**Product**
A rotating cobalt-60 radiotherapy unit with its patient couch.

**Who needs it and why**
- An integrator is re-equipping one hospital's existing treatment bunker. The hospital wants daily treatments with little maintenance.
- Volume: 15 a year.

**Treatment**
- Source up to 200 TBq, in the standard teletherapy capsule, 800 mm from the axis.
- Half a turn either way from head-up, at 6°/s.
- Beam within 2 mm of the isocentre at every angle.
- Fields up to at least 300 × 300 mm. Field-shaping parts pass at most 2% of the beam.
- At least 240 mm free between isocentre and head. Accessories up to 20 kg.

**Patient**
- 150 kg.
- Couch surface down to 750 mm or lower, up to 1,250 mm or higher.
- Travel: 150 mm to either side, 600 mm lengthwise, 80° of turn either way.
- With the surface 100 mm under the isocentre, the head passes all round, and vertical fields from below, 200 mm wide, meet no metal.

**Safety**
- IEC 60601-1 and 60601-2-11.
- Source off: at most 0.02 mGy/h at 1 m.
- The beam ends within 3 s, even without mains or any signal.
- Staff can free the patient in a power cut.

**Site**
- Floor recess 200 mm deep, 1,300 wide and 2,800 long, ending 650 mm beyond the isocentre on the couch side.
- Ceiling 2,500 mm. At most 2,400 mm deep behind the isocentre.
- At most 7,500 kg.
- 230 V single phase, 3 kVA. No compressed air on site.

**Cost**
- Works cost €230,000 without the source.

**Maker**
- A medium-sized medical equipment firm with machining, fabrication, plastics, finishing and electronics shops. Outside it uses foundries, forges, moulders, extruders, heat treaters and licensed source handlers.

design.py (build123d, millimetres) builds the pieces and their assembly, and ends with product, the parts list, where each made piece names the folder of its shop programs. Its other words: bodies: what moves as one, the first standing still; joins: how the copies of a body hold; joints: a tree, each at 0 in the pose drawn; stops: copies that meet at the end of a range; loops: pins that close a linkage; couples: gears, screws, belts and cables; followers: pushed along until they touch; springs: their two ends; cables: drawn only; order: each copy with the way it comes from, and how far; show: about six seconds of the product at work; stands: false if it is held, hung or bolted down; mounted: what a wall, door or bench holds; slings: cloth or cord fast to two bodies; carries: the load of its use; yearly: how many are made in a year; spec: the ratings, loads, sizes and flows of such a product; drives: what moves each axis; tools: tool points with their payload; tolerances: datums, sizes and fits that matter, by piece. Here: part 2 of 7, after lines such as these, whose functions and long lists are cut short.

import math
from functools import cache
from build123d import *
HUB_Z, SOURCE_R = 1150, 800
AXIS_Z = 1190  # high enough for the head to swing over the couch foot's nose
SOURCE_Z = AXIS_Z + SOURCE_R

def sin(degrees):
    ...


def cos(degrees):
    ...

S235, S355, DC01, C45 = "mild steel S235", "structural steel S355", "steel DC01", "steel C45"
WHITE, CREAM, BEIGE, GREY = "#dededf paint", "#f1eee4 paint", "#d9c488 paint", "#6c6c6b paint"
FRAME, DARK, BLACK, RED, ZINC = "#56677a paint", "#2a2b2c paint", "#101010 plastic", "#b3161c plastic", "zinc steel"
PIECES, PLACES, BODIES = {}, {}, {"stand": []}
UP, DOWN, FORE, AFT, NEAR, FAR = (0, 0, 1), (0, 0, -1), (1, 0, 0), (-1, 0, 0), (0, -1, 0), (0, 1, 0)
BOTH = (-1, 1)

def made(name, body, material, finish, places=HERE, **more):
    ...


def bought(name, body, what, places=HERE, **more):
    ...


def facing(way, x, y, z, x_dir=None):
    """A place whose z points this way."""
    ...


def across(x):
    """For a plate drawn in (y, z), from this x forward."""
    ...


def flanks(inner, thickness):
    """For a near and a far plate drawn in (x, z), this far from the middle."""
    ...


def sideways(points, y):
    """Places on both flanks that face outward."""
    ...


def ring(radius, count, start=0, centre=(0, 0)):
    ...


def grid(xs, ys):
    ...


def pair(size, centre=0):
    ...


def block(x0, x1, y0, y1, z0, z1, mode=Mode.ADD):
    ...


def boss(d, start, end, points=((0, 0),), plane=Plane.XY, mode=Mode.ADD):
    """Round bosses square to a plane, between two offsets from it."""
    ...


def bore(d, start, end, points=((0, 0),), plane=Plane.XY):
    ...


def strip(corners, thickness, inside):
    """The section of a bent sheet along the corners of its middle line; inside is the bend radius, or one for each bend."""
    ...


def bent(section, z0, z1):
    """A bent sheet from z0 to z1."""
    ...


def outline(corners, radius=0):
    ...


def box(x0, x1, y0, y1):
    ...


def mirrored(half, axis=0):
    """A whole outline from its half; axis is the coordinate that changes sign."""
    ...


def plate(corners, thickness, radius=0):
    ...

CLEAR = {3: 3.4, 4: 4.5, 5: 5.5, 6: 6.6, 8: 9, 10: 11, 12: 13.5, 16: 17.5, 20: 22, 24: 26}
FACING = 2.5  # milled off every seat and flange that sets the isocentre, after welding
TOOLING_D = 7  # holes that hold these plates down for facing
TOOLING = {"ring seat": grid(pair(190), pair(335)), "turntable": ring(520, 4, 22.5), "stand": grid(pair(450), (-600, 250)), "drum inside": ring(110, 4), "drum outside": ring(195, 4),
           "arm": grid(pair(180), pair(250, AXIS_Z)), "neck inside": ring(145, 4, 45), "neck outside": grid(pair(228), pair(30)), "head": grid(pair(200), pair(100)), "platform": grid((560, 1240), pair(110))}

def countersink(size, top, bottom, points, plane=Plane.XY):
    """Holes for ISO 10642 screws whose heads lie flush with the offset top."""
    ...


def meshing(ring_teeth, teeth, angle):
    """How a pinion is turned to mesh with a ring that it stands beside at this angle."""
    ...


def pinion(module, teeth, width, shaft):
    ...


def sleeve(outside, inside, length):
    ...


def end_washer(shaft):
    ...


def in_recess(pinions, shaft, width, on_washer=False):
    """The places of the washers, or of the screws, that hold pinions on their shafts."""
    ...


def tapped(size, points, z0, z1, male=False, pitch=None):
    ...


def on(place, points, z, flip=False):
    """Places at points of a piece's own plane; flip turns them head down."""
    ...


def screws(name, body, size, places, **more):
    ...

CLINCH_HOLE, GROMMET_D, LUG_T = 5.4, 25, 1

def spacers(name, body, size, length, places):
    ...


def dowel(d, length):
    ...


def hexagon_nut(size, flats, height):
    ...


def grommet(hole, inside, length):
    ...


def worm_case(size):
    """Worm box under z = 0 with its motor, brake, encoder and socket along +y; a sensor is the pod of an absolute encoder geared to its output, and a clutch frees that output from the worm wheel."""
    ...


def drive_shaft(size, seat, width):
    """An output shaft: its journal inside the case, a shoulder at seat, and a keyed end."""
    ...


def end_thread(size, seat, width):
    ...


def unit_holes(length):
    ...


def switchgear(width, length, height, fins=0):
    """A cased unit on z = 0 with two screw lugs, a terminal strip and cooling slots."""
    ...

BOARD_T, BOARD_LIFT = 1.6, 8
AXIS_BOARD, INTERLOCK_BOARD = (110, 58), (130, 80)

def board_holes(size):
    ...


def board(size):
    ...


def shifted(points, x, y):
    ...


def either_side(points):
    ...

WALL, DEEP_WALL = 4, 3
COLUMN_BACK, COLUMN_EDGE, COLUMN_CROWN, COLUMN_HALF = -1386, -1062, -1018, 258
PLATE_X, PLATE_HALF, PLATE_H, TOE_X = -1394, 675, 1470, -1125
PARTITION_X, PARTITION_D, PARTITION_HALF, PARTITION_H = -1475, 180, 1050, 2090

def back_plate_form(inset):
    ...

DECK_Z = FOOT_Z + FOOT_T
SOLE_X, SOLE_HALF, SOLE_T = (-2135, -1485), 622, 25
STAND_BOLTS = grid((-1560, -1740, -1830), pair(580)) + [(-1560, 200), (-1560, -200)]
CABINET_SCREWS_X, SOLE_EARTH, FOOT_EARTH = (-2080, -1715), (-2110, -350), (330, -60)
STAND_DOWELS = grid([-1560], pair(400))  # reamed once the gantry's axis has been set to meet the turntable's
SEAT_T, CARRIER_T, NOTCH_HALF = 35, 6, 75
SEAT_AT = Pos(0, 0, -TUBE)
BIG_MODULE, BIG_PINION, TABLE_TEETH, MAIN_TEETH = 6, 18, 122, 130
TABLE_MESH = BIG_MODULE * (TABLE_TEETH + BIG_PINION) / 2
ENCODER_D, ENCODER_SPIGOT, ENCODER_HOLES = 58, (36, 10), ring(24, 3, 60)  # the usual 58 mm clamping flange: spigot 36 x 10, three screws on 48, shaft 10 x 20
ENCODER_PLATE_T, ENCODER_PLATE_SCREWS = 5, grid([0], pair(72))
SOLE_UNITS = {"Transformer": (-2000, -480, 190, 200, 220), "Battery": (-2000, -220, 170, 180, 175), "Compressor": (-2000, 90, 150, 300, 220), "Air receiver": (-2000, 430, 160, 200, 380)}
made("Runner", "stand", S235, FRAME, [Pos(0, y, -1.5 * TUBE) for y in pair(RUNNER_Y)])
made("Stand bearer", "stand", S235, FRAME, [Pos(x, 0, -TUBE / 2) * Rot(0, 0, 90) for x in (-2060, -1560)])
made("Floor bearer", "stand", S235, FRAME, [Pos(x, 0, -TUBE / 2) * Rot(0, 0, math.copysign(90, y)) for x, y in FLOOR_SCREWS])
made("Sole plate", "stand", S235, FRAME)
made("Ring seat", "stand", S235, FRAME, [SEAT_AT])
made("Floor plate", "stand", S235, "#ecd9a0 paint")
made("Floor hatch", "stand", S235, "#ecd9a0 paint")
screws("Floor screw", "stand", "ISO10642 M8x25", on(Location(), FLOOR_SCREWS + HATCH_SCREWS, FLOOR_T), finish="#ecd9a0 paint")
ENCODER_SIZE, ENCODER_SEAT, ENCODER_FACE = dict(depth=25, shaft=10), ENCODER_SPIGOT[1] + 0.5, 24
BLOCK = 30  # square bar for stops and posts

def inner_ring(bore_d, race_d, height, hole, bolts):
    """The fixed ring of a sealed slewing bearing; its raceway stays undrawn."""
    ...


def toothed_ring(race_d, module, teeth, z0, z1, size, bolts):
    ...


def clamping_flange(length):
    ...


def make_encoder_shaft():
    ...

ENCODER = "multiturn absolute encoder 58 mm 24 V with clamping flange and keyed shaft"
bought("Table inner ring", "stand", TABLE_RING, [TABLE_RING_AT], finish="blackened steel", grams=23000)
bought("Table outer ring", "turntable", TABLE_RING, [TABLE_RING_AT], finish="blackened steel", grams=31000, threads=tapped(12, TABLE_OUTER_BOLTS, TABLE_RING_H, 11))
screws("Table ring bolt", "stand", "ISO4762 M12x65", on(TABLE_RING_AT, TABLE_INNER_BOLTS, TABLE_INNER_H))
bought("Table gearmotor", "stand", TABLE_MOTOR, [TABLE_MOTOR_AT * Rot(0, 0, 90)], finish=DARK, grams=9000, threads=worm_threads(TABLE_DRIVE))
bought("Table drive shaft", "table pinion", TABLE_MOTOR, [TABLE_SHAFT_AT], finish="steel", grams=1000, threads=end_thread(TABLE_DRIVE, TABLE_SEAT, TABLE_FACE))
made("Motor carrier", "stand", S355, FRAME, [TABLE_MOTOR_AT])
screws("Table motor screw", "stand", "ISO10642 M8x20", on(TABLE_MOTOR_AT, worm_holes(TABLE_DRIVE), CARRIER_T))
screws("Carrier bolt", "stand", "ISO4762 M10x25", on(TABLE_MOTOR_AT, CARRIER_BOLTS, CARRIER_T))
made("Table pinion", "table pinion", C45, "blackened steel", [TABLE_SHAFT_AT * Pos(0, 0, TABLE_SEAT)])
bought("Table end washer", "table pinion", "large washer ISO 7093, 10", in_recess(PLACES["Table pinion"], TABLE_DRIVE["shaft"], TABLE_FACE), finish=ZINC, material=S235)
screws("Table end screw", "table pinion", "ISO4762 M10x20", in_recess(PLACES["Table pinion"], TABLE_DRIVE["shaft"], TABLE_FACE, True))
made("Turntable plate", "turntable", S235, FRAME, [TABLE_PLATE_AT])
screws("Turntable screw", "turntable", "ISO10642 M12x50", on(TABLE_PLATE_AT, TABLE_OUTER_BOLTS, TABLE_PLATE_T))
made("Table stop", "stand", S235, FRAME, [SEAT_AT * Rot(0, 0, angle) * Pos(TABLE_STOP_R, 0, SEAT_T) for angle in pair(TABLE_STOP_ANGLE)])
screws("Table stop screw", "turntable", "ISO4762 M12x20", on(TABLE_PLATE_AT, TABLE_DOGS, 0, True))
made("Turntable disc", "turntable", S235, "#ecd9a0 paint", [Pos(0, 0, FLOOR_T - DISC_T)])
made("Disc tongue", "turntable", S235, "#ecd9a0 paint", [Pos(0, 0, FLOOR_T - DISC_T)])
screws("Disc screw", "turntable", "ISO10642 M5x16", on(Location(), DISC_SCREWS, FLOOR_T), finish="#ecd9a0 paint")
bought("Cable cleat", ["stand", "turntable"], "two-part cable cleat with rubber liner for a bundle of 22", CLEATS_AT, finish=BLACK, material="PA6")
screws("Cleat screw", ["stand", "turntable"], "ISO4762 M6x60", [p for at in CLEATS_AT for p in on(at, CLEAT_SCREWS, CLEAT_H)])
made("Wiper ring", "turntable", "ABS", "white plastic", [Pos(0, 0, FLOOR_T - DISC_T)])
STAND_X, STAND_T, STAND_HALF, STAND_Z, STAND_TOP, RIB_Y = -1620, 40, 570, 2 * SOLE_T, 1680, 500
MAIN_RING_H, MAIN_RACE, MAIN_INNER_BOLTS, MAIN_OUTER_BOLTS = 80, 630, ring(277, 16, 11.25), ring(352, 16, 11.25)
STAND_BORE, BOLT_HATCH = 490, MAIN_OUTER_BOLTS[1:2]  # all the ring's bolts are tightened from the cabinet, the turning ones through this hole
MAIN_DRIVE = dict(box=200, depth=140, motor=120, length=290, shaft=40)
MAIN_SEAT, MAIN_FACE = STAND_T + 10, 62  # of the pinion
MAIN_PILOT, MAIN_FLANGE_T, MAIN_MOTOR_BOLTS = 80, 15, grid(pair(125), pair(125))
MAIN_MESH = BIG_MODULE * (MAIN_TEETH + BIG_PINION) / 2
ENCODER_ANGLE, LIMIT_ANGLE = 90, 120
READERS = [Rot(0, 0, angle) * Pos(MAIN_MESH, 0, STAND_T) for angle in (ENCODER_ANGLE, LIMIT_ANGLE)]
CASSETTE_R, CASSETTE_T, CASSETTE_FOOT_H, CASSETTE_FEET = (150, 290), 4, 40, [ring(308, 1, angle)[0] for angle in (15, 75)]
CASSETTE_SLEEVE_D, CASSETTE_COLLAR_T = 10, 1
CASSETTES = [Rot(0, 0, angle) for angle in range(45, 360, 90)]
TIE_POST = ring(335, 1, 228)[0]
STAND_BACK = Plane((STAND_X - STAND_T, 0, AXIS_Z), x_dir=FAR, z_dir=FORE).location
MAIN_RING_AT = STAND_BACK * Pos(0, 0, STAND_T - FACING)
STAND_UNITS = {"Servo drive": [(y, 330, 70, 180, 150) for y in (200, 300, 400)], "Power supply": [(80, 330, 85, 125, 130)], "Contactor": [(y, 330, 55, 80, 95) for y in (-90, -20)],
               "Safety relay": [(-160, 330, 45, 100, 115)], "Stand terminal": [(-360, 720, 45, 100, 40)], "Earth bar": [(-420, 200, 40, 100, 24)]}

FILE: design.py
INTERLOCK_YZ = (-280, 380)
PARTITION_POSTS = grid([470], (300, 800, 1380))


def behind_stand(y, z):
    return facing(AFT, STAND_X - STAND_T, y, z, NEAR)


def make_stand_foot():
    with BuildPart() as foot:
        plate(box(-1880, -1515, *pair(SOLE_HALF - 7)), SOLE_T, 20)
        bore(CLEAR[20], 0, SOLE_T, STAND_BOLTS)
        bore(16, 0, SOLE_T, STAND_DOWELS)
    return foot.part


def make_stand_face():
    """Drawn about the gantry axis."""
    low, top = STAND_Z - AXIS_Z, STAND_TOP - AXIS_Z
    with BuildPart() as face:
        plate(mirrored([(STAND_HALF, low), (STAND_HALF, top - 140), (STAND_HALF - 180, top + 40)]), STAND_T)
        bore(STAND_BORE, 0, STAND_T)
        bore(MAIN_RACE, STAND_T - FACING, STAND_T)
        bore(CLEAR[20], 0, STAND_T, MAIN_INNER_BOLTS)
        bore(60, 0, STAND_T, BOLT_HATCH)
        bore(TOOLING_D, 0, STAND_T, TOOLING["stand"])
        bore(80, 0, STAND_T, [(0, 130 - AXIS_Z)])
        bore(MAIN_PILOT - 16, 0, STAND_T, [(0, -MAIN_MESH)])
        bore(MAIN_PILOT, 0, 2 * FACING, [(0, -MAIN_MESH)])
        bore(12, 0, 28, shifted(MAIN_MOTOR_BOLTS, 0, -MAIN_MESH))
        for at in READERS:
            bore(ENCODER_D + 4, -STAND_T, 0, plane=Plane(at))
            bore(6, -15, 0, ENCODER_PLATE_SCREWS, Plane(at))
        for turn in CASSETTES:
            bore(6, 0, 15, CASSETTE_FEET, Plane(turn))
        bore(6, 0, 15, [TIE_POST])
        bore(6, STAND_T - 15, STAND_T, shifted(either_side(PARTITION_POSTS), 0, -AXIS_Z))
        bore(5, 0, 12, [p for units in STAND_UNITS.values() for y, z, _, length, _ in units for p in shifted(unit_holes(length), y, z - AXIS_Z)])
        bore(3, 0, 8, shifted(board_holes(INTERLOCK_BOARD), INTERLOCK_YZ[0], INTERLOCK_YZ[1] - AXIS_Z))
    return face.part


def make_stand_rib():
    front = STAND_X - STAND_T
    with BuildPart() as rib:
        plate([(front, STAND_Z), (front, 1480), (front - 50, 1480), (front - 140, 1200), (front - 140, 440), (front - 200, 150), (front - 200, STAND_Z)], STAND_T)
    return rib.part


def make_main_inner_ring():
    return inner_ring(510, MAIN_RACE, 58, 20, MAIN_INNER_BOLTS)


def make_main_outer_ring():
    with BuildPart() as outer:
        add(toothed_ring(MAIN_RACE, BIG_MODULE, MAIN_TEETH, 10, MAIN_RING_H, CLEAR[20], MAIN_OUTER_BOLTS))
        bore(33, 10, 35, MAIN_OUTER_BOLTS)
    return outer.part


def make_gantry_gearmotor():
    with BuildPart() as case:
        block(*pair(145), *pair(145), -MAIN_FLANGE_T, 0)
        fillet(case.edges().filter_by(Axis.Z), 20)
        boss(MAIN_PILOT - 0.05, 0, 4)
        bore(1.5 * MAIN_DRIVE["shaft"], -MAIN_FLANGE_T, 4)
        bore(CLEAR[12], -MAIN_FLANGE_T, 0, MAIN_MOTOR_BOLTS)
        add(worm_case(MAIN_DRIVE))
    return case.part


def make_gantry_drive_shaft():
    return drive_shaft(MAIN_DRIVE, MAIN_SEAT, MAIN_FACE)


def make_gantry_pinion():
    return pinion(BIG_MODULE, BIG_PINION, MAIN_FACE, MAIN_DRIVE["shaft"])


def make_gantry_end_washer():
    return end_washer(MAIN_DRIVE["shaft"])


def make_limit_sensor():
    with BuildPart() as case:
        block(*pair(45), *pair(45), -115, -45)
        fillet(case.edges().filter_by(Axis.Z), 10)
        clamping_flange(45)
        boss(18, -60, -45, [(0, -85)], Plane.XZ)
    return case.part


def make_limit_shaft():
    return make_encoder_shaft()


def make_servo_drive():
    return switchgear(*STAND_UNITS["Servo drive"][0][2:], fins=8)


def make_power_supply():
    return switchgear(*STAND_UNITS["Power supply"][0][2:], fins=6)


def make_contactor():
    return switchgear(*STAND_UNITS["Contactor"][0][2:])


def make_safety_relay():
    return switchgear(*STAND_UNITS["Safety relay"][0][2:])


def make_stand_terminal():
    return switchgear(*STAND_UNITS["Stand terminal"][0][2:])


def make_earth_bar():
    return switchgear(*STAND_UNITS["Earth bar"][0][2:])


def make_battery():
    return switchgear(*SOLE_UNITS["Battery"][2:])


def foot_plate(name):
    width, length, height = SOLE_UNITS[name][2:]
    block(*pair(width / 2), *pair(length / 2 + 18), 0, 3)
    bore(CLEAR[5], 0, 3, unit_holes(length))
    return width, length, height


def make_transformer():
    with BuildPart() as unit:
        width, length, height = SOLE_UNITS["Transformer"][2:]
        block(*pair(width / 2), *pair(length / 3), 45, height - 60)
        fillet(unit.edges().filter_by(Axis.Z), 30)
        foot_plate("Transformer")
        block(*pair(width / 4), *pair(length / 2), 3, height - 20)
        block(*pair(15), *pair(length / 3), height - 20, height)
    return unit.part


def make_compressor():
    with BuildPart() as unit:
        width, length, height = foot_plate("Compressor")
        block(*pair(40), *pair(100), 3, 40)
        boss(width - 15, *pair(length / 2 - 10), [(0, 90)], Plane.XZ)
        boss(80, 90, height - 20, grid([0], pair(90)))
        block(*pair(45), *pair(135), height - 20, height)
    return unit.part


def make_air_receiver():
    with BuildPart() as unit:
        _, length, height = SOLE_UNITS["Air receiver"][2:]
        boss(length - 20, 20, height - 20)
        fillet(unit.edges().filter_by(GeomType.CIRCLE), 55)
        foot_plate("Air receiver")
        boss(100, 3, 40)
        boss(30, height - 20, height)
    return unit.part


def make_interlock_board():
    return board(INTERLOCK_BOARD)


MAIN_RING = "sealed preloaded four-point slewing ring bearing 792 x 510 x 80, module 6, 130 teeth"
MAIN_MOTOR = "helical-worm servo geared motor 230 V 750 W 1500 rpm, 200:1, with output flange, brake and encoder"
MAIN_MOTOR_AT = STAND_BACK * Pos(0, -MAIN_MESH, 0)
MAIN_SHAFT_AT = MAIN_MOTOR_AT * meshing(MAIN_TEETH, BIG_PINION, 270)
LIMIT_SWITCH = "geared rotary cam limit switch 25:1, 24 V 3 A, four positive-break contacts, with 58 mm clamping flange and keyed shaft"
ENCODER_BODIES = ["table encoder", "gantry encoder", "gantry limit"]
ENCODERS_AT = [SEAT_AT * Pos(TABLE_MESH, 0, SEAT_T), *(STAND_BACK * at for at in READERS)]
ENCODER_SHAFTS_AT = [at * Rot(0, 0, -angle) * meshing(teeth, BIG_PINION, angle) for at, teeth, angle in zip(ENCODERS_AT, (TABLE_TEETH, MAIN_TEETH, MAIN_TEETH), (0, ENCODER_ANGLE, LIMIT_ANGLE))]
INTERLOCK_AT = behind_stand(*INTERLOCK_YZ)
UNITS_AT = {name: [behind_stand(y, z) for y, z, *_ in units] for name, units in STAND_UNITS.items()} | {name: [Pos(x, y, SOLE_T)] for name, (x, y, *_) in SOLE_UNITS.items()}
made("Stand foot", "stand", S235, FRAME, [Pos(0, 0, SOLE_T)])
made("Stand face", "stand", S235, FRAME, [STAND_BACK])
made("Stand rib", "stand", S235, FRAME, flanks(RIB_Y, STAND_T))
screws("Stand bolt", "stand", "ISO4762 M20x45", on(Location(), STAND_BOLTS, STAND_Z))
bought("Stand dowel", "stand", "ISO2338 16x40", on(Location(), STAND_DOWELS, 6))
bought("Main inner ring", "stand", MAIN_RING, [MAIN_RING_AT], finish="blackened steel", grams=47000, threads=tapped(20, MAIN_INNER_BOLTS, 0, 58))
bought("Main outer ring", "gantry", MAIN_RING, [MAIN_RING_AT], finish="blackened steel", grams=85000)
screws("Main ring bolt", "stand", "ISO4762 M20x80", on(STAND_BACK, MAIN_INNER_BOLTS, 0, True))
bought("Gantry gearmotor", "stand", MAIN_MOTOR, [MAIN_MOTOR_AT * Rot(0, 0, -90)], finish=DARK, grams=34000)
bought("Gantry drive shaft", "gantry pinion", MAIN_MOTOR, [MAIN_SHAFT_AT], finish="steel", grams=3800, threads=end_thread(MAIN_DRIVE, MAIN_SEAT, MAIN_FACE))
screws("Gantry motor screw", "stand", "ISO4762 M12x40", on(MAIN_MOTOR_AT, MAIN_MOTOR_BOLTS, -MAIN_FLANGE_T, True))
made("Gantry pinion", "gantry pinion", C45, "blackened steel", [MAIN_SHAFT_AT * Pos(0, 0, MAIN_SEAT)])
bought("Gantry end washer", "gantry pinion", "large washer ISO 7093, 16", in_recess(PLACES["Gantry pinion"], MAIN_DRIVE["shaft"], MAIN_FACE), finish=ZINC, material=S235)
screws("Gantry end screw", "gantry pinion", "ISO4762 M16x30", in_recess(PLACES["Gantry pinion"], MAIN_DRIVE["shaft"], MAIN_FACE, True))
made("Encoder plate", "stand", S235, ZINC, ENCODERS_AT)
screws("Encoder plate screw", "stand", "ISO4762 M6x16", [p for at in ENCODERS_AT for p in on(at, ENCODER_PLATE_SCREWS, ENCODER_PLATE_T)])
bought("Ring encoder", "stand", ENCODER, ENCODERS_AT[:2], finish=DARK, grams=400, threads=tapped(4, ENCODER_HOLES, 0, -8))
bought("Encoder shaft", ENCODER_BODIES[:2], ENCODER, ENCODER_SHAFTS_AT[:2], finish="steel", grams=48, threads=end_thread(ENCODER_SIZE, ENCODER_SEAT, ENCODER_FACE))
made("Encoder pinion", ENCODER_BODIES, "acetal (POM)", "white plastic", [at * Pos(0, 0, ENCODER_SEAT) for at in ENCODER_SHAFTS_AT])
bought("Encoder end washer", ENCODER_BODIES, "large washer ISO 7093, 4", in_recess(PLACES["Encoder pinion"], ENCODER_SIZE["shaft"], ENCODER_FACE), finish=ZINC, material=S235)
screws("Encoder end screw", ENCODER_BODIES, "ISO7380 M4x8", in_recess(PLACES["Encoder pinion"], ENCODER_SIZE["shaft"], ENCODER_FACE, True))
screws("Table encoder screw", "stand", "ISO7380 M4x12", on(ENCODERS_AT[0], ENCODER_HOLES, ENCODER_PLATE_T))
screws("Gantry encoder screw", "stand", "ISO7380 M4x12", [p for at in ENCODERS_AT[1:] for p in on(at, ENCODER_HOLES, ENCODER_PLATE_T)])
bought("Limit sensor", "stand", LIMIT_SWITCH, ENCODERS_AT[2:], finish="#d8b410 plastic", grams=900, threads=tapped(4, ENCODER_HOLES, 0, -8))
bought("Limit shaft", ENCODER_BODIES[2], LIMIT_SWITCH, ENCODER_SHAFTS_AT[2:], finish="steel", grams=48, threads=end_thread(ENCODER_SIZE, ENCODER_SEAT, ENCODER_FACE))
spacers("Tie post", "stand", 6, 120, on(STAND_BACK, [TIE_POST], 0, True))
bought("Servo drive", "stand", "servo amplifier 230 V 750 W, 12 A peak, with brake output, safe torque off and 6 ohm dynamic brake", UNITS_AT["Servo drive"], finish=BLACK, grams=1500)
bought("Power supply", "stand", "power supply and battery charger 230 V to 24 V 20 A, fused", UNITS_AT["Power supply"], finish="aluminium", grams=1600)
bought("Contactor", "stand", "four-pole safety contactor 25 A with mirror contact, coil 24 V", UNITS_AT["Contactor"], finish="light grey plastic", grams=500)
bought("Safety relay", "stand", "two-channel emergency stop relay 24 V with monitored reset", UNITS_AT["Safety relay"], finish="#d8b410 plastic", grams=350)
bought("Stand terminal", "stand", "plug-in terminal block 24 V 6 A, 12 ways", UNITS_AT["Stand terminal"], finish="light grey plastic", grams=180)
bought("Earth bar", "stand", "brass earth terminal block, 12 ways", UNITS_AT["Earth bar"], finish="brass", grams=400)
bought("Transformer", "stand", "isolating transformer 230 V 3 kVA with fuses and thermal cut-out", UNITS_AT["Transformer"], finish=DARK, grams=30000)
bought("Battery", "stand", "sealed lead battery 24 V 18 Ah in its fused holder", UNITS_AT["Battery"], finish=BLACK, grams=12000)
bought("Compressor", "stand", "oil-free air compressor 230 V 550 W with pressure switch", UNITS_AT["Compressor"], finish="aluminium", grams=9000)
bought("Air receiver", "stand", "air receiver 7 l 11 bar with check and safety valves, filter regulator and low-pressure switch", UNITS_AT["Air receiver"], finish="#2f5f9e paint", grams=5000)
screws("Switchgear screw", "stand", "ISO4762 M5x12", [p for name, units in STAND_UNITS.items() for at in UNITS_AT[name] for p in on(at, unit_holes(units[0][3]), 3)])
screws("Supply screw", "stand", "ISO4762 M5x12", [p for name, unit in SOLE_UNITS.items() for p in on(UNITS_AT[name][0], unit_holes(unit[3]), 3)])
made("Interlock board", "stand", "FR4", "green plastic", [INTERLOCK_AT * Pos(0, 0, BOARD_LIFT)])

# ---------------------------------------------------------------- Partition, white plate and cabinet
PANEL_T, PANEL_R = 2, 2
PARTITION_BACK = PARTITION_X - PARTITION_D
CABINET_BACK, CABINET_H, CABINET_HALF = SOLE_X[0] - 5, 1860, SOLE_HALF + PANEL_T
PLATE_BLOCKS = grid([625], (400, 1380))
DOOR_SCREWS = grid(pair(CABINET_HALF - 22), (200, 920, 1640))
DRUM_HOLE = 492
FITTINGS = grid((-2070, -2000, -1930), [400])  # x, z of the mains inlet, the main switch and the console socket
FITTING_SCREWS = [p for at in FITTINGS for p in shifted(grid([0], pair(26)), *at)]
PARTITION_EARTH, SIDE_EARTH, ROOF_EARTH, DOOR_EARTH = (595, 200), (-1900, 120), (-1700, -580), (-350, 330)
PIT_HOLE_D, PIT_HOLE_Z = 100, 90


def partition_section(side):
    front, back, end = PARTITION_X - PANEL_T / 2, PARTITION_BACK + PANEL_T / 2, side * (PARTITION_HALF - PANEL_T / 2)
    return [(front, side * 0.5), (front, end), (back, end), (back, side * (PARTITION_HALF - 100))], PANEL_T, PANEL_R


CAP_SECTION = [(PARTITION_X - 4, PARTITION_H - 30), (PARTITION_X - 4, PARTITION_H - 1), (PARTITION_BACK + 3, PARTITION_H - 1), (PARTITION_BACK + 3, PARTITION_H - 60)], PANEL_T, PANEL_R
CAP_SCREWS, WING_SCREWS = grid([PARTITION_HALF - 70], [PARTITION_H - 35]), grid([PARTITION_HALF - 70], (150, 800, 1450))
SIDE_SECTION = [(PARTITION_BACK - 3, CABINET_HALF - 1), (CABINET_BACK + 1, CABINET_HALF - 1), (CABINET_BACK + 1, CABINET_HALF - 36)], PANEL_T, PANEL_R
ROOF_SECTION = mirrored([(SOLE_HALF - 1, CABINET_H - 40), (SOLE_HALF - 1, CABINET_H - 1)]), PANEL_T, PANEL_R
SIDE_SCREWS = grid(CABINET_SCREWS_X, (SOLE_T / 2, CABINET_H - 22))


def partition_half(side):
    with BuildPart() as half:
        bent(partition_section(side), 1, PARTITION_H)
        front = pair(5, PARTITION_X)
        bore(DRUM_HOLE, *front, [(0, AXIS_Z)], Plane.YZ)
        bore(PIT_HOLE_D, *front, [(0, PIT_HOLE_Z)], Plane.YZ)
        bore(5, *front, [(side * PARTITION_EARTH[0], PARTITION_EARTH[1])], Plane.YZ)
        bore(CLEAR[6], *front, [(side * y, z) for y, z in PARTITION_POSTS + PLATE_BLOCKS], Plane.YZ)
        bore(CLINCH_HOLE, *pair(5, PARTITION_BACK), [(side * y, z) for y, z in WING_SCREWS], Plane.YZ)
        bore(CLEAR[4], *pair(5, PARTITION_BACK), [(side * y, z) for y, z in CAP_SCREWS], Plane.YZ)
    return half.part


def make_near_partition():
    return partition_half(-1)


def make_far_partition():
    return partition_half(1)


def make_partition_cap():
    with BuildPart() as cap:
        bent(CAP_SECTION, *pair(PARTITION_HALF - 5))
        bore(CLINCH_HOLE, *pair(8, PARTITION_BACK), [(z, side * y) for y, z in CAP_SCREWS for side in BOTH], Plane.YZ)
    return cap.part


def make_partition_back():
    """Closes the partition beside and above the cabinet"""
    with BuildPart() as back:
        plate([(CABINET_HALF + 1, 1), (PARTITION_HALF - 5, 1), (PARTITION_HALF - 5, PARTITION_H), (0.5, PARTITION_H), (0.5, CABINET_H + 1), (CABINET_HALF + 1, CABINET_H + 1)], PANEL_T, 3)
        bore(CLEAR[4], 0, PANEL_T, CAP_SCREWS + WING_SCREWS)
    return back.part


def make_white_plate():
    with BuildPart() as cover:
        add(back_plate_form(0))
        add(back_plate_form(WALL), mode=Mode.SUBTRACT)
        block(PARTITION_X + 1, 0, -800, 800, 1, 2000, Mode.INTERSECT)
        bore(DRUM_HOLE, PARTITION_X, 0, [(0, AXIS_Z)], Plane.YZ)
    return cover.part


PLATE_BLOCK_LENGTH = PLATE_X - WALL - PARTITION_X


def make_plate_block():
    with BuildPart() as post:
        block(*pair(BLOCK / 2), *pair(BLOCK / 2), 0, PLATE_BLOCK_LENGTH)
        bore(6, 0, 18)
    return post.part


def cabinet_section(side):
    return [(x, side * y) for x, y in SIDE_SECTION[0]], PANEL_T, PANEL_R


def cabinet_side(side):
    with BuildPart() as panel:
        bent(cabinet_section(side), 1, CABINET_H)
        bore(CLEAR[4], *pair(700), SIDE_SCREWS, Plane.XZ)
        bore(CLINCH_HOLE, *pair(5, CABINET_BACK), [p for p in DOOR_SCREWS if p[0] * side > 0], Plane.YZ)
        bore(5, *pair(700), [SIDE_EARTH], Plane.XZ)
    return panel.part


def make_near_cabinet_side():
    with BuildPart() as panel:
        add(cabinet_side(-1))
        bore(30.6, 0, 700, FITTINGS, Plane.XZ)
        bore(CLINCH_HOLE, 0, 700, FITTING_SCREWS, Plane.XZ)
    return panel.part


def make_far_cabinet_side():
    return cabinet_side(1)


def make_cabinet_roof():
    with BuildPart() as roof:
        bent(ROOF_SECTION, CABINET_BACK + 5, PARTITION_BACK - 3)
        bore(CLINCH_HOLE, *pair(700), [(z, x) for x, z in SIDE_SCREWS[1::2]], Plane.YZ)
        bore(5, *pair(5, -CABINET_H), [ROOF_EARTH[::-1]], Plane.XZ)
    return roof.part


def make_cabinet_back():
    with BuildPart() as door:
        plate(box(*pair(CABINET_HALF), 1, CABINET_H), PANEL_T, 4)
        with BuildSketch():
            with Locations(*grid((-150, 150), [z + 24 * k for z in (140, 1600) for k in range(5)])):
                SlotOverall(220, 8)
        extrude(amount=PANEL_T, mode=Mode.SUBTRACT)
        bore(CLEAR[4], 0, PANEL_T, DOOR_SCREWS)
        bore(5, 0, PANEL_T, [DOOR_EARTH])
    return door.part


def fitting_flange():
    plate(box(*pair(22), *pair(34)), PANEL_T, 6)
    boss(30, -18, 0)
    bore(CLEAR[4], 0, PANEL_T, grid([0], pair(26)))


def make_mains_inlet():
    with BuildPart() as socket:
        fitting_flange()
        boss(30, 0, 22)
        bore(24, 8, 22)
    return socket.part


def make_console_socket():
    return make_mains_inlet()


def make_main_switch():
    with BuildPart() as switch:
        fitting_flange()
        boss(36, 0, 10)
        block(*pair(4), *pair(17), 10, 26)
    return switch.part


def make_earth_stud():
    with BuildPart() as stud:
        boss(5, 0, 12)
    return stud.part


def make_earth_lug():
    with BuildPart() as lug:
        boss(10, 0, LUG_T)
        block(0, 10, *pair(2.5), 0, LUG_T)
        block(10, 20, *pair(2.5), 0, 5)
        bore(5.3, 0, LUG_T)
    return lug.part


def make_earth_nut():
    return hexagon_nut(5, 8, 4.7)


def make_edge_grommet():
    return grommet(PIT_HOLE_D, PIT_HOLE_D - 6, 6)


FITTINGS_AT = [facing(NEAR, x, -CABINET_HALF, z) for x, z in FITTINGS]
SIDES = {"Near": -1, "Far": 1}
CLINCH_NUTS = [
    *[(f"{name} partition", facing(FORE, PARTITION_BACK + PANEL_T, side * y, z)) for name, side in SIDES.items() for y, z in WING_SCREWS],
    *[("Partition cap", facing(FORE, PARTITION_BACK + 2 * PANEL_T, y, z)) for y, z in either_side(CAP_SCREWS)],
    *[(f"{name} cabinet side", facing(FORE, CABINET_BACK + PANEL_T, y, z)) for name, side in SIDES.items() for y, z in DOOR_SCREWS if y * side > 0],
    *[("Near cabinet side", facing(FAR, x, -SOLE_HALF, z)) for x, z in FITTING_SCREWS],
    *[("Cabinet roof", facing((0, -side, 0), x, side * (SOLE_HALF - PANEL_T), z)) for side in BOTH for x, z in SIDE_SCREWS[1::2]],
]
EARTH_STUDS = [  # the coat is masked under each lug
    *[(f"{name} partition", facing(AFT, PARTITION_X, side * PARTITION_EARTH[0], PARTITION_EARTH[1], UP)) for name, side in SIDES.items()],
    *[(f"{name} cabinet side", facing((0, -side, 0), SIDE_EARTH[0], side * CABINET_HALF, SIDE_EARTH[1])) for name, side in SIDES.items()],
    ("Cabinet roof", facing(DOWN, *ROOF_EARTH, CABINET_H, AFT)), ("Cabinet back", facing(FORE, CABINET_BACK - PANEL_T, *DOOR_EARTH)),
]
STUD_LUGS_AT, SCREW_LUGS_AT = [at * Pos(0, 0, PANEL_T) for _, at in EARTH_STUDS], [Pos(*SOLE_EARTH, SOLE_T), Pos(*FOOT_EARTH, DECK_Z)]
spacers("Partition spacer", "stand", 6, PARTITION_X - PANEL_T - STAND_X, on(across(STAND_X), either_side(PARTITION_POSTS), 0))
made("Near partition", "stand", DC01, GREY)
made("Far partition", "stand", DC01, GREY)
screws("Partition screw", "stand", "ISO7380 M6x12", on(across(PARTITION_X), either_side(PARTITION_POSTS), 0))
made("Partition cap", "stand", DC01, GREY, [Plane.XZ.location])
made("Partition back", "stand", DC01, GREY, [across(PARTITION_BACK - PANEL_T), facing(AFT, PARTITION_BACK, 0, 0, NEAR)])
screws("Wing screw", "stand", "ISO7380 M4x10", on(across(PARTITION_BACK - PANEL_T), either_side(WING_SCREWS + CAP_SCREWS), 0, True))
made("White plate", "stand", "ABS", CREAM)
made("Plate block", "stand", "ABS", "white plastic", on(across(PARTITION_X), either_side(PLATE_BLOCKS), 0))
screws("Plate screw", "stand", "ISO7380 M6x16", on(across(PARTITION_X - PANEL_T), either_side(PLATE_BLOCKS), 0, True))
made("Near cabinet side", "stand", DC01, CREAM)
made("Far cabinet side", "stand", DC01, CREAM)
made("Cabinet roof", "stand", DC01, CREAM, [across(0)])
made("Cabinet back", "stand", DC01, CREAM, [across(CABINET_BACK - PANEL_T)])
screws("Cabinet screw", "stand", "ISO7380 M4x8", [facing((0, side, 0), x, side * CABINET_HALF, z) for side in BOTH for x, z in SIDE_SCREWS])
screws("Door screw", "stand", "ISO7380 M4x8", on(across(CABINET_BACK - PANEL_T), DOOR_SCREWS, 0, True))
bought("Clinch nut", "stand", "CLINCH M4", [at for _, at in CLINCH_NUTS])
bought("Mains inlet", "stand", "locking mains inlet 250 V 16 A, two poles and earth", FITTINGS_AT[:1], finish=BLACK, grams=60)
bought("Main switch", "stand", "two-pole main switch with circuit breaker 230 V 16 A and two auxiliary contacts", FITTINGS_AT[1:2], finish=RED, grams=60)
bought("Console socket", "stand", "keyed flange connector 24 V 5 A, 10 poles", FITTINGS_AT[2:], finish=BLACK, grams=50)
screws("Socket screw", "stand", "ISO7380 M4x8", [facing(NEAR, x, -CABINET_HALF - PANEL_T, z) for x, z in FITTING_SCREWS])
bought("Earth stud", "stand", "STUD M5x12", [at for _, at in EARTH_STUDS])
bought("Earth lug", ["stand"] * 7 + ["turntable"], "crimp ring terminal M5 for 2.5 mm2, with toothed washer", STUD_LUGS_AT + SCREW_LUGS_AT, finish="copper", material="copper")
bought("Earth nut", "stand", "ISO4032 M5", [at * Pos(0, 0, LUG_T) for at in STUD_LUGS_AT])
screws("Earth screw", ["stand", "turntable"], "ISO4762 M5x10", [at * Pos(0, 0, LUG_T) for at in SCREW_LUGS_AT])
bought("Edge grommet", "stand", "self-adhesive rubber edge grommet 100", [facing(FORE, PARTITION_X, 0, PIT_HOLE_Z)], material="rubber", finish="black rubber")

# ---------------------------------------------------------------- Drum and tail weight
FLANGE_T, BACK_X, BACK_T = 30, COLUMN_BACK + WALL, 25
RING_FLANGE_X, TAIL_X = STAND_X + MAIN_RING_H - 2 * FACING, -1810
RING_FLANGE_D, HUB_D, HUB_SPIGOT, HUB_BORE, HUB_X = 764, 482, 440, 200, BACK_X + 2 * FACING - FLANGE_T
DRUM_TUBE = (457, 20, RING_FLANGE_X + FLANGE_T, HUB_X)  # diameter, wall, from x, to x
TAIL_TUBE = (273, 20, TAIL_X - 25, RING_FLANGE_X)  # its end is the tail plate's spigot
HUB_BOLTS, TAIL_BOLTS = ring(180, 12, 15), ring(185, 8, 22.5)
TAIL_R, TAIL_CHORD, TAIL_HUB_R, TAIL_T, TAIL_WEIGHTS = 612, -130, 215, 57, 5
TAIL_STUDS, TAIL_EYES = either_side([(480, -220), (270, -220), (330, -410), (110, -480)]), pair(380)
STUD_LENGTH, NUT_RECESS = FLANGE_T + TAIL_WEIGHTS * TAIL_T, 25
WINDINGS, CHANNEL_W = [(-1700, 0), (-1720, 40), (-1740, 0)], 16  # harness, safety cable and air feed: x, and how far past the top each enters the tail tube
WINDING_HOLES = [Pos(x, 0, AXIS_Z) * Rot(-angle, 0, 0) * Pos(0, 0, TAIL_TUBE[0] / 2) for x, angle in WINDINGS]


def on_axis(x, z=AXIS_Z):
    return facing(FORE, x, 0, z)


def on_hub(x):
    return on_axis(x, HUB_Z)


def tube(d, wall, x0, x1):
    boss(d, 0, x1 - x0)
    bore(d - 2 * wall, 0, x1 - x0)


def round_flange(d, inside, hole, bolts):
    with BuildPart() as flange:
        boss(d, 0, FLANGE_T)
        bore(inside, 0, FLANGE_T)
        bore(hole, 0, FLANGE_T, bolts)
    return flange.part


def make_ring_flange():
    """Facing leaves a spigot that centres it in the main ring."""
    with BuildPart() as flange:
        add(round_flange(RING_FLANGE_D, HUB_BORE, 20, MAIN_OUTER_BOLTS))
        add(sleeve(RING_FLANGE_D, MAIN_RACE - 0.1, FACING), mode=Mode.SUBTRACT)
        bore(TOOLING_D, 0, FLANGE_T, TOOLING["drum outside"])
    return flange.part


def make_hub_flange():
    """Its raised face centres the arm."""
    with BuildPart() as flange:
        boss(HUB_D, 0, FLANGE_T - 2 * FACING - 0.5)
        boss(HUB_SPIGOT - 0.1, 0, FLANGE_T - FACING)
        bore(HUB_BORE, 0, FLANGE_T)
        bore(TOOLING_D, 0, FLANGE_T, TOOLING["drum inside"] + TOOLING["drum outside"])
        bore(20, 0, FLANGE_T, HUB_BOLTS)
    return flange.part


def make_tail_flange():
    return round_flange(440, TAIL_TUBE[0] + 0.4, 20, TAIL_BOLTS)


def make_drum_tube():
    with BuildPart() as drum:
        tube(*DRUM_TUBE)
    return drum.part


def make_tail_tube():
    with BuildPart() as tail:
        tube(*TAIL_TUBE)
        for x, angle in WINDINGS:
            bore(GROMMET_D, -200, 0, [(0, x - TAIL_TUBE[2])], Plane.XZ.rotated((0, 0, -angle)))
    return tail.part


def make_winding_cassette():
    """A quarter of the fixed case in which each line coils like a clock spring, in a channel too narrow for its turns to cross; the lines come in between two rims."""
    (inside, rim), levels = CASSETTE_R, [x - STAND_X + STAND_T for x, _ in WINDINGS]
    back, front = levels[-1] - CHANNEL_W / 2 - CASSETTE_T, levels[0] + CHANNEL_W / 2 + CASSETTE_T
    with BuildPart() as quarter:
        with BuildSketch(Plane.XZ.rotated((0, 0, 0.5))):
            add(outline(box(inside, rim + CASSETTE_T, back, front)))
            for level in levels:
                add(outline(box(0, 2 * rim, *pair(CHANNEL_W / 2, level))), mode=Mode.SUBTRACT)
        revolve(axis=Axis.Z, revolution_arc=89)
        with BuildSketch(Plane.XZ.rotated((0, 0, 10))):
            add(outline(box(rim, rim + CASSETTE_T, back, front)))
        revolve(axis=Axis.Z, revolution_arc=70)
        boss(20, -CASSETTE_FOOT_H, 0, CASSETTE_FEET)
        boss(35, -CASSETTE_FOOT_H, front, CASSETTE_FEET)
        bore(CASSETTE_SLEEVE_D + 0.5, -CASSETTE_FOOT_H, 0, CASSETTE_FEET)
    return quarter.part


def make_cassette_sleeve():
    """Takes the screw's squeeze off the nylon."""
    with BuildPart() as limiter:
        boss(CASSETTE_SLEEVE_D, -CASSETTE_FOOT_H, 0)
        boss(16, 0, CASSETTE_COLLAR_T)
        bore(CLEAR[6], -CASSETTE_FOOT_H, CASSETTE_COLLAR_T)
    return limiter.part

def tail_segment(thickness):
    boss(2 * TAIL_R, 0, thickness)
    block(*pair(TAIL_R), TAIL_CHORD, TAIL_R, 0, thickness, Mode.SUBTRACT)
    bore(16, -TAIL_CHORD, 30 - TAIL_CHORD, grid(TAIL_EYES, [thickness / 2]), Plane.XZ)  # for lifting eyes


def make_tail_plate():
    """The beige shell is too small to balance the head: the rest of the counterweight hangs on this plate in the cabinet"""
    with BuildPart() as carrier:
        tail_segment(FLANGE_T)
        plate(mirrored([(340, TAIL_CHORD), (TAIL_HUB_R * cos(30), TAIL_HUB_R * sin(30))]), FLANGE_T)
        boss(2 * TAIL_HUB_R, 0, FLANGE_T)
        bore(TAIL_TUBE[0] + 1, 0, FLANGE_T)
        bore(CLEAR[20], 0, FLANGE_T, TAIL_BOLTS)
        bore(24, 0, FLANGE_T, TAIL_STUDS)
    return carrier.part


def make_tail_weight():
    """Slides on to the studs; cast-in steel sleeves take the nuts' squeeze."""
    with BuildPart() as weight:
        tail_segment(TAIL_T)
        bore(2 * TAIL_HUB_R, 0, TAIL_T)
        bore(CLEAR[24], 0, TAIL_T, TAIL_STUDS)
        bore(54, 0, NUT_RECESS, TAIL_STUDS)
    return weight.part


def make_tail_stud():
    return dowel(24, STUD_LENGTH)


def make_tail_nut():
    return hexagon_nut(24, 36, 21.5)


made("Ring flange", "gantry", S355, FRAME, [on_axis(RING_FLANGE_X)])
made("Drum tube", "gantry", S355, FRAME, [on_axis(DRUM_TUBE[2])])
made("Hub flange", "gantry", S355, FRAME, [on_axis(DRUM_TUBE[3])])
made("Tail tube", "gantry", S355, FRAME, [on_axis(TAIL_TUBE[2])])
made("Tail flange", "gantry", S355, FRAME, [on_axis(TAIL_X)])
screws("Drum bolt", "gantry", "ISO4762 M20x70", on(MAIN_RING_AT, MAIN_OUTER_BOLTS, 35, True))
made("Winding cassette", "stand", "PA12", BLACK, [STAND_BACK * turn for turn in CASSETTES])
bought("Cassette sleeve", "stand", "steel collar sleeve 6.6 x 10 x 40", [p for at in PLACES["Winding cassette"] for p in on(at, CASSETTE_FEET, -CASSETTE_FOOT_H, True)], finish=ZINC, material=S235)
screws("Cassette screw", "stand", "ISO4762 M6x50", [at * Pos(0, 0, CASSETTE_COLLAR_T) for at in PLACES["Cassette sleeve"]])
made("Tail plate", "gantry", S355, DARK, [on_axis(TAIL_X - FLANGE_T)], threads=tapped(24, TAIL_STUDS, 0, FLANGE_T))
screws("Tail bolt", "gantry", "ISO4762 M20x60", on(on_axis(TAIL_X), TAIL_BOLTS, -FLANGE_T, True))
bought("Tail stud", "gantry", f"stud bolt DIN 976 M24 x {STUD_LENGTH}, 8.8", on(on_axis(TAIL_X), TAIL_STUDS, -STUD_LENGTH), finish=ZINC, grams=890, threads=tapped(24, [(0, 0)], 0, STUD_LENGTH, True))
bought("Tail weight", "gantry", "cast lead counterweight segment with steel sleeves and lifting sockets", [on_axis(TAIL_X - FLANGE_T - TAIL_T * (k + 1)) for k in range(TAIL_WEIGHTS)], material="lead", finish=DARK, grams=249000)
bought("Tail nut", "gantry", "ISO4032 M24", on(on_axis(TAIL_X), TAIL_STUDS, NUT_RECESS - STUD_LENGTH, True))

# ---------------------------------------------------------------- Arm and counterweight
ARM_X, BACK_HALF, ARM_HALF, ARM_T, WEB_T, WEB_X = BACK_X + BACK_T, 240, 205, 15, 10, -1095
NECK_X = -545  # the joint between arm and head
ARM_END = NECK_X + FACING - FLANGE_T
ARM_SIDE = [(ARM_X, 880), (-1083, 880), (-1083, 1640), (-660, 1831), (ARM_END, 1831), (ARM_END, 2128), (-880, 2128), (-1125, 2062), (-1174, 2043), (ARM_X, 1930)]
# Front web, roof web, sides and back close the arm to a box from hub to neck.
FRONT_WEB = [(WEB_X - WEB_T / 2, 890), (WEB_X - WEB_T / 2, 1654), (-664, 1848), (ARM_END, 1848)], WEB_T, 24
ROOF_WEB = [(ARM_X + 4, 1911), (-1168, 2036), (-877, 2112), (ARM_END, 2112)], WEB_T, 24
NECK = mirrored([(60, -234), (150, -208), (238, -140), (238, 100), (228, 142), (196, 180), (60, 198)])  # about the head's axis
NECK_BOLTS, NECK_DOWELS = either_side([(104, -200), (160, -170), (176, 156)]), either_side([(214, 70)])
CASE_HALF, CASE_T, CASE_TOP, CASE_BOTTOM = 274, 10, 850, 343
CASE_SECTION = [(ARM_X + BACK_T, 359), (-1195, 359), (-1090, 414), (-1034, 510), (-1046, 680), (-1106, CASE_TOP - 8)], 6, 12
CASE_SIDE = [(ARM_X, CASE_BOTTOM), (-1195, 350), (-1084, 407), (-1024, 508), (-1036, 684), (-1098, CASE_TOP), (ARM_X, CASE_TOP)]
BEDDING = 1  # of resin, between a lead block and its welded shell
CASE_SCREWS = grid(pair(190), (430, 550, 670, 790))
CASE_SIDE_SCREWS = grid([ARM_X + BACK_T / 2], (410, 540, 670, 800))
SHELL_SCREWS = [(-1290, 440), (-1290, 790)]
CHEEK_SCREWS = grid([-1258], (1110, 1400, 1700))
TRIM_X, TRIM_Z, TRIM_T = -1220, 1010, 60
BEZEL_POSTS, FRONT_POSTS = grid(pair(20), pair(210)), grid([0], pair(212))
HAND_HOLES, HAND_HOLE_D = [(-685, SOURCE_Z - 20), (-1200, 1810)], 140  # the front one takes the source's cylinder, the rear one its valves and the head's board
VALVES_XZ, ARM_TERMINAL_XZ, ARM_UNIT_SCREWS = grid([-1060], (1800, 1870)), (-1190, 1640), grid(pair(20), [0])
HEAD_BOARD_Z = 1560  # on the arm's back, 1400 from the exposed source and in the shadow of the core


def make_arm_back():
    with BuildPart() as back:
        plate(mirrored([(CASE_HALF + CASE_T, CASE_BOTTOM), (CASE_HALF + CASE_T, CASE_TOP), (BACK_HALF, CASE_TOP + 60), (BACK_HALF, 1900), (150, 1935)]), BACK_T, 12)
        bore(HUB_SPIGOT, 0, FACING, [(0, AXIS_Z)])
        bore(HUB_BORE, 0, BACK_T, [(0, AXIS_Z)])
        bore(CLEAR[20], 0, BACK_T, shifted(HUB_BOLTS, 0, AXIS_Z))
        countersink(12, 0, BACK_T, CASE_SCREWS)
        bore(5, 0, BACK_T, HOOD_SCREWS)
        bore(3, BACK_T - 8, BACK_T, shifted(board_holes(AXIS_BOARD), 0, HEAD_BOARD_Z))
        bore(TOOLING_D, 0, BACK_T, TOOLING["arm"])
    return back.part


def make_arm_side():
    with BuildPart() as side:
        plate(ARM_SIDE, ARM_T)
        with BuildSketch():
            with Locations((TRIM_X, TRIM_Z + 50)):
                SlotCenterToCenter(220, CLEAR[16], rotation=90)
        extrude(amount=ARM_T, mode=Mode.SUBTRACT)
        bore(HAND_HOLE_D, 0, ARM_T, HAND_HOLES)
        bore(CLEAR[5], 0, ARM_T, [p for at in (*VALVES_XZ, ARM_TERMINAL_XZ) for p in shifted(ARM_UNIT_SCREWS, *at)])
        bore(5, 0, ARM_T, CHEEK_SCREWS)
    return side.part


def make_front_web():
    """Drawn in (x, z); a driver reaches each hub bolt and each screw of the head's board through it."""
    with BuildPart() as web:
        bent(FRONT_WEB, *pair(ARM_HALF))
        for d, points in ((4, shifted(BEZEL_POSTS, 0, HUB_Z)), (5, shifted(FRONT_POSTS, 0, HUB_Z)), (34, shifted(HUB_BOLTS, 0, AXIS_Z)), (24, HUB_CABLE), (16, shifted(board_holes(AXIS_BOARD), 0, HEAD_BOARD_Z))):
            bore(d, WEB_X - WEB_T, WEB_X, [(z, -y) for y, z in points], Plane.YZ)
    return web.part


def make_roof_web():
    with BuildPart() as web:
        bent(ROOF_WEB, *pair(ARM_HALF))
    return web.part


def make_arm_flange():
    with BuildPart() as flange:
        plate(NECK, FLANGE_T - FACING, 12)
        bore(20, 0, FLANGE_T, NECK_BOLTS)
        bore(16, FLANGE_T - FACING - 16, FLANGE_T, NECK_DOWELS)
        bore(NECK_BORE, 0, FLANGE_T)
        bore(24, 0, FLANGE_T, NECK_CABLES)
        bore(TOOLING_D, 0, FLANGE_T, TOOLING["neck inside"] + TOOLING["neck outside"])
    return flange.part


def make_case_back():
    with BuildPart() as back:
        plate(box(*pair(CASE_HALF), CASE_BOTTOM + 2, CASE_TOP), BACK_T)
        bore(12, 0, BACK_T, CASE_SCREWS)
        for start in (-CASE_HALF, CASE_HALF - 22):
            bore(10, start, start + 22, [(z, x - ARM_X) for x, z in CASE_SIDE_SCREWS], Plane.YZ)
    return back.part


def make_case_side():
    with BuildPart() as side:
        plate(CASE_SIDE, CASE_T)
        bore(5, 0, CASE_T, SHELL_SCREWS)
        bore(CLEAR[10], 0, CASE_T, CASE_SIDE_SCREWS)
    return side.part


def make_case_front():
    with BuildPart() as front:
        bent(CASE_SECTION, *pair(CASE_HALF))
    return front.part


def with_bedding(section):
    corners, thickness, inside = section
    return corners, thickness + 2 * BEDDING, inside - BEDDING


def make_counterweight_lead():
    corners = CASE_SECTION[0]
    with BuildPart() as lead:
        add(Solid.extrude(Pos(0, 0, BEDDING - CASE_HALF) * outline(corners + [(corners[0][0], corners[-1][1])]).face(), (0, 0, 2 * (CASE_HALF - BEDDING))))
        add(Solid.extrude(Pos(0, 0, -CASE_HALF) * strip(*with_bedding(CASE_SECTION)).face(), (0, 0, 2 * CASE_HALF)), mode=Mode.SUBTRACT)
        split(bisect_by=Plane.XZ.offset(14 - CASE_TOP))
        block(corners[0][0], WEB_X - 2 * WEB_T, CASE_TOP - 20, 985, *pair(140))  # stands up into the arm's foot
        bore(16, corners[0][0], corners[0][0] + 30, grid([600], pair(150)), Plane.YZ)  # cast-in sockets for lifting eyes
    return lead.part


def make_trim_weight():
    with BuildPart() as weight:
        plate(box(*pair(85), *pair(110)), TRIM_T, 12)
        bore(16, 0, TRIM_T, grid([0], pair(35)))
    return weight.part


HOOD_SCREWS, NECK_CABLES = grid(pair(130), [1890]), grid(pair(188), [-122])
made("Arm back", "gantry", S355, WHITE, [across(BACK_X)])
made("Arm side", "gantry", S355, WHITE, flanks(ARM_HALF, ARM_T))
made("Front web", "gantry", S355, WHITE, [Plane.XZ.location])
made("Roof web", "gantry", S355, WHITE, [Plane.XZ.location])
made("Arm flange", "gantry", S355, WHITE, [on_axis(ARM_END, SOURCE_Z)])
screws("Hub bolt", "gantry", "ISO4762 M20x50", on(on_axis(ARM_X), HUB_BOLTS, 0))
made("Case back", "gantry", S235, DARK, [across(ARM_X)])
made("Case side", "gantry", S235, DARK, flanks(CASE_HALF, CASE_T))
made("Case front", "gantry", S235, DARK, [Plane.XZ.location])
bought("Counterweight lead", "gantry", "cast lead counterweight block", [Plane.XZ.location], material="lead", finish="grey paint", grams=853000)
screws("Case side screw", "gantry", "ISO4762 M10x30", sideways(CASE_SIDE_SCREWS, CASE_HALF + CASE_T))
screws("Case screw", "gantry", "ISO10642 M12x45", on(across(BACK_X), CASE_SCREWS, 0, True))
made("Trim weight", "gantry", S235, DARK, [at * Pos(TRIM_X, TRIM_Z) for at in flanks(ARM_HALF - TRIM_T, TRIM_T)])
screws("Trim bolt", "gantry", "ISO4762 M16x45", [facing((0, side, 0), TRIM_X, side * (ARM_HALF + ARM_T), z) for side in BOTH for z in pair(35, TRIM_Z)])

# ---------------------------------------------------------------- Source head
# Core, drawer, primary collimator, jaws and trimmers are tungsten heavy alloy, 18.5 g/cm3, which its sinterer sells ground to size.
# The parked source has 7.3 tenth-value layers round it on the mean and 6.4 at the thinnest: 25 of the alloy, 40 of lead or 70 of steel make one.
STROKE, DRAWER_D, DRAWER_REAR, DRAWER_SHOULDER, DRAWER_FRONT = 400, 55, -210, 135, 175  # the drawer's ends count from the source
DRAWER_RISE = 15  # of the drawer's axis over the capsule's face, so that the capsule lies within the drawer
DRAWER_Z, GUIDE = SOURCE_Z + DRAWER_RISE, [(0, DRAWER_RISE)]
HEAD_FLANGE_T, BULKHEAD_X, BULKHEAD_T, HEAD_NOSE_X = 25 - FACING, -280, 15, 125
HOUSING_X, NOSE_FACE_X = BULKHEAD_X + BULKHEAD_T, HEAD_NOSE_X + BULKHEAD_T
SAFE_TUBE = (406, 10, NECK_X + HEAD_FLANGE_T, BULKHEAD_X)
GUIDE_TUBE = (70, 7, -620, 362)  # honed cylinder tube; nothing is welded to it
GUIDE_BORE, GUIDE_PLAY, BEAM_PORT = GUIDE_TUBE[0] - 2 * GUIDE_TUBE[1], 0.3, 36
COLLIMATOR_RING_Z = SOURCE_Z - 155
HEAD_SOLE_Z, HEAD_SOLE_T, SOLE_FACED, HOUSING_HALF, HOUSING_T = COLLIMATOR_RING_Z - FACING, 25, 330, 150, 8
SOLE_TOP = HEAD_SOLE_Z + HEAD_SOLE_T - SOURCE_Z
HOUSING_SECTION = mirrored([(HOUSING_HALF - HOUSING_T / 2, SOLE_TOP), (HOUSING_HALF - HOUSING_T / 2, 85), (76, 155)]), HOUSING_T, 12
CORE_R, CORE_FRONT, NECK_BORE = SAFE_TUBE[0] / 2 - SAFE_TUBE[1] - 0.5, BULKHEAD_X + STROKE, 264
CORE = [(0, -195), (78, -195), (115, -160), (130, -122), (156, -122), (CORE_R, -52), (CORE_R, 55), (158, CORE_FRONT), (0, CORE_FRONT)]  # radius, distance from the parked source
CORE_DOWELS, CORE_SCREWS = grid(pair(100), [0]), grid(pair(70), pair(80))
SAFE_CAP_T, SAFE_CAP_SCREWS = 20, grid([0], pair(28))
PRIMARY_D, PRIMARY_H, PRIMARY_FLANGE_T, COLLIMATOR_BORE, PRIMARY_SCREWS = 160, 117, 8, 240, ring(100, 4, 45)
CAPSULE_D, CAPSULE_H = 23.4, 36.7  # the international teletherapy capsule
WEAR_RING_D, WEAR_RING_W, WEAR_RINGS = 52, 20, (DRAWER_REAR, DRAWER_SHOULDER - 20)
# 180 N hold the source parked and 400 N start it back, against bushes, cylinder seals and indicator: no air, power or signal is needed.
SPRING_SEAT_X, STEM_D, PUSH_HOLE_D, CLOCKING_PIN = GUIDE_TUBE[3] - 16, 44, 14, [(0, -14.5)]
RETURN_SPRING = dict(wire=4, outer=54, active_coils=37, free_length=930, fitted_length=SPRING_SEAT_X - DRAWER_SHOULDER + STROKE)
PLUG_SCREW_X, MOUNT_SCREW_X = GUIDE_TUBE[3] - 8, GUIDE_TUBE[2] + 12
COLLAR_D, COLLAR_T, COLLAR_SCREWS = 124, 20, ring(50, 3, 270)
GUIDE_SCREW_X, GUIDE_SCREW_L, DOG_D, DOG_L = NOSE_FACE_X + COLLAR_T / 2, 30, 8.5, 6  # ISO 4028 M12; a drawer that strikes uncushioned shears the two dogs with 85 MPa
CYLINDER_X, CYLINDER_LENGTH, CYLINDER_SCREWS = -705, STROKE + 45, grid(pair(19), pair(19))  # ISO 21287, 40 bore
PISTON_Z, PISTON_T, CYLINDER_HALF = 12 - CYLINDER_LENGTH, 11, 27
CYLINDER_SENSORS = [PISTON_Z + PISTON_T / 2 + run for run in (STROKE, 0)]  # over the piston's magnet at either end
PORT_D, PORT_PITCH, PORT_DEPTH, PORT_Z = 9.73, 0.907, 6, 15 - CYLINDER_LENGTH  # G1/8
ORIFICE_D, RESTRICTOR_H = 1.8, 20
MOUNT_D, MOUNT_LENGTH, MOUNT_BORE, MOUNT_SEAT = 90, 108, 38, GUIDE_TUBE[2] - CYLINDER_X
CYLINDER_FLANGE_T, CYLINDER_FLANGE_BORE, CYLINDER_FLANGE_SCREWS = 10, 25, grid(pair(35), pair(12))
CYLINDER_SPIGOT_D, CYLINDER_SPIGOT_H, CLEVIS_WAY_W = MOUNT_BORE - 0.1, 2, 32
CLEVIS_PIN_X = DRAWER_REAR - STROKE - 26
CLEVIS_X, STRIKER_T, ROD_NUT_T, ROD_PITCH = CLEVIS_PIN_X - 40, 2.5, 5, 1.25  # ISO 8140
ROD_THREAD = [CLEVIS_X - STRIKER_T - ROD_NUT_T - CYLINDER_X + run for run in (0, 19)]
# The indicator springs out of the head's nose as soon as the drawer stirs, and is drawn in only by the last of the way home.
INDICATOR, INDICATOR_TRAVEL, INDICATOR_TIP_X, FINGER_D = [(0, 50)], 38, 365, 12
INDICATOR_WAY = shifted(INDICATOR, *GUIDE[0])
FINGER_X = CLEVIS_X - STRIKER_T - FINGER_D / 2
INDICATOR_SPRING = dict(wire=0.8, outer=9, active_coils=45, free_length=145, fitted_length=60)
HEAD_NOSE_SCREWS = grid([HEAD_NOSE_X + BULKHEAD_T / 2], (-146, -118, 118, 146))
RIB_SCREWS, BRACKET_SCREWS = grid(pair(190), [-50]), grid((-28, -8), [-232])
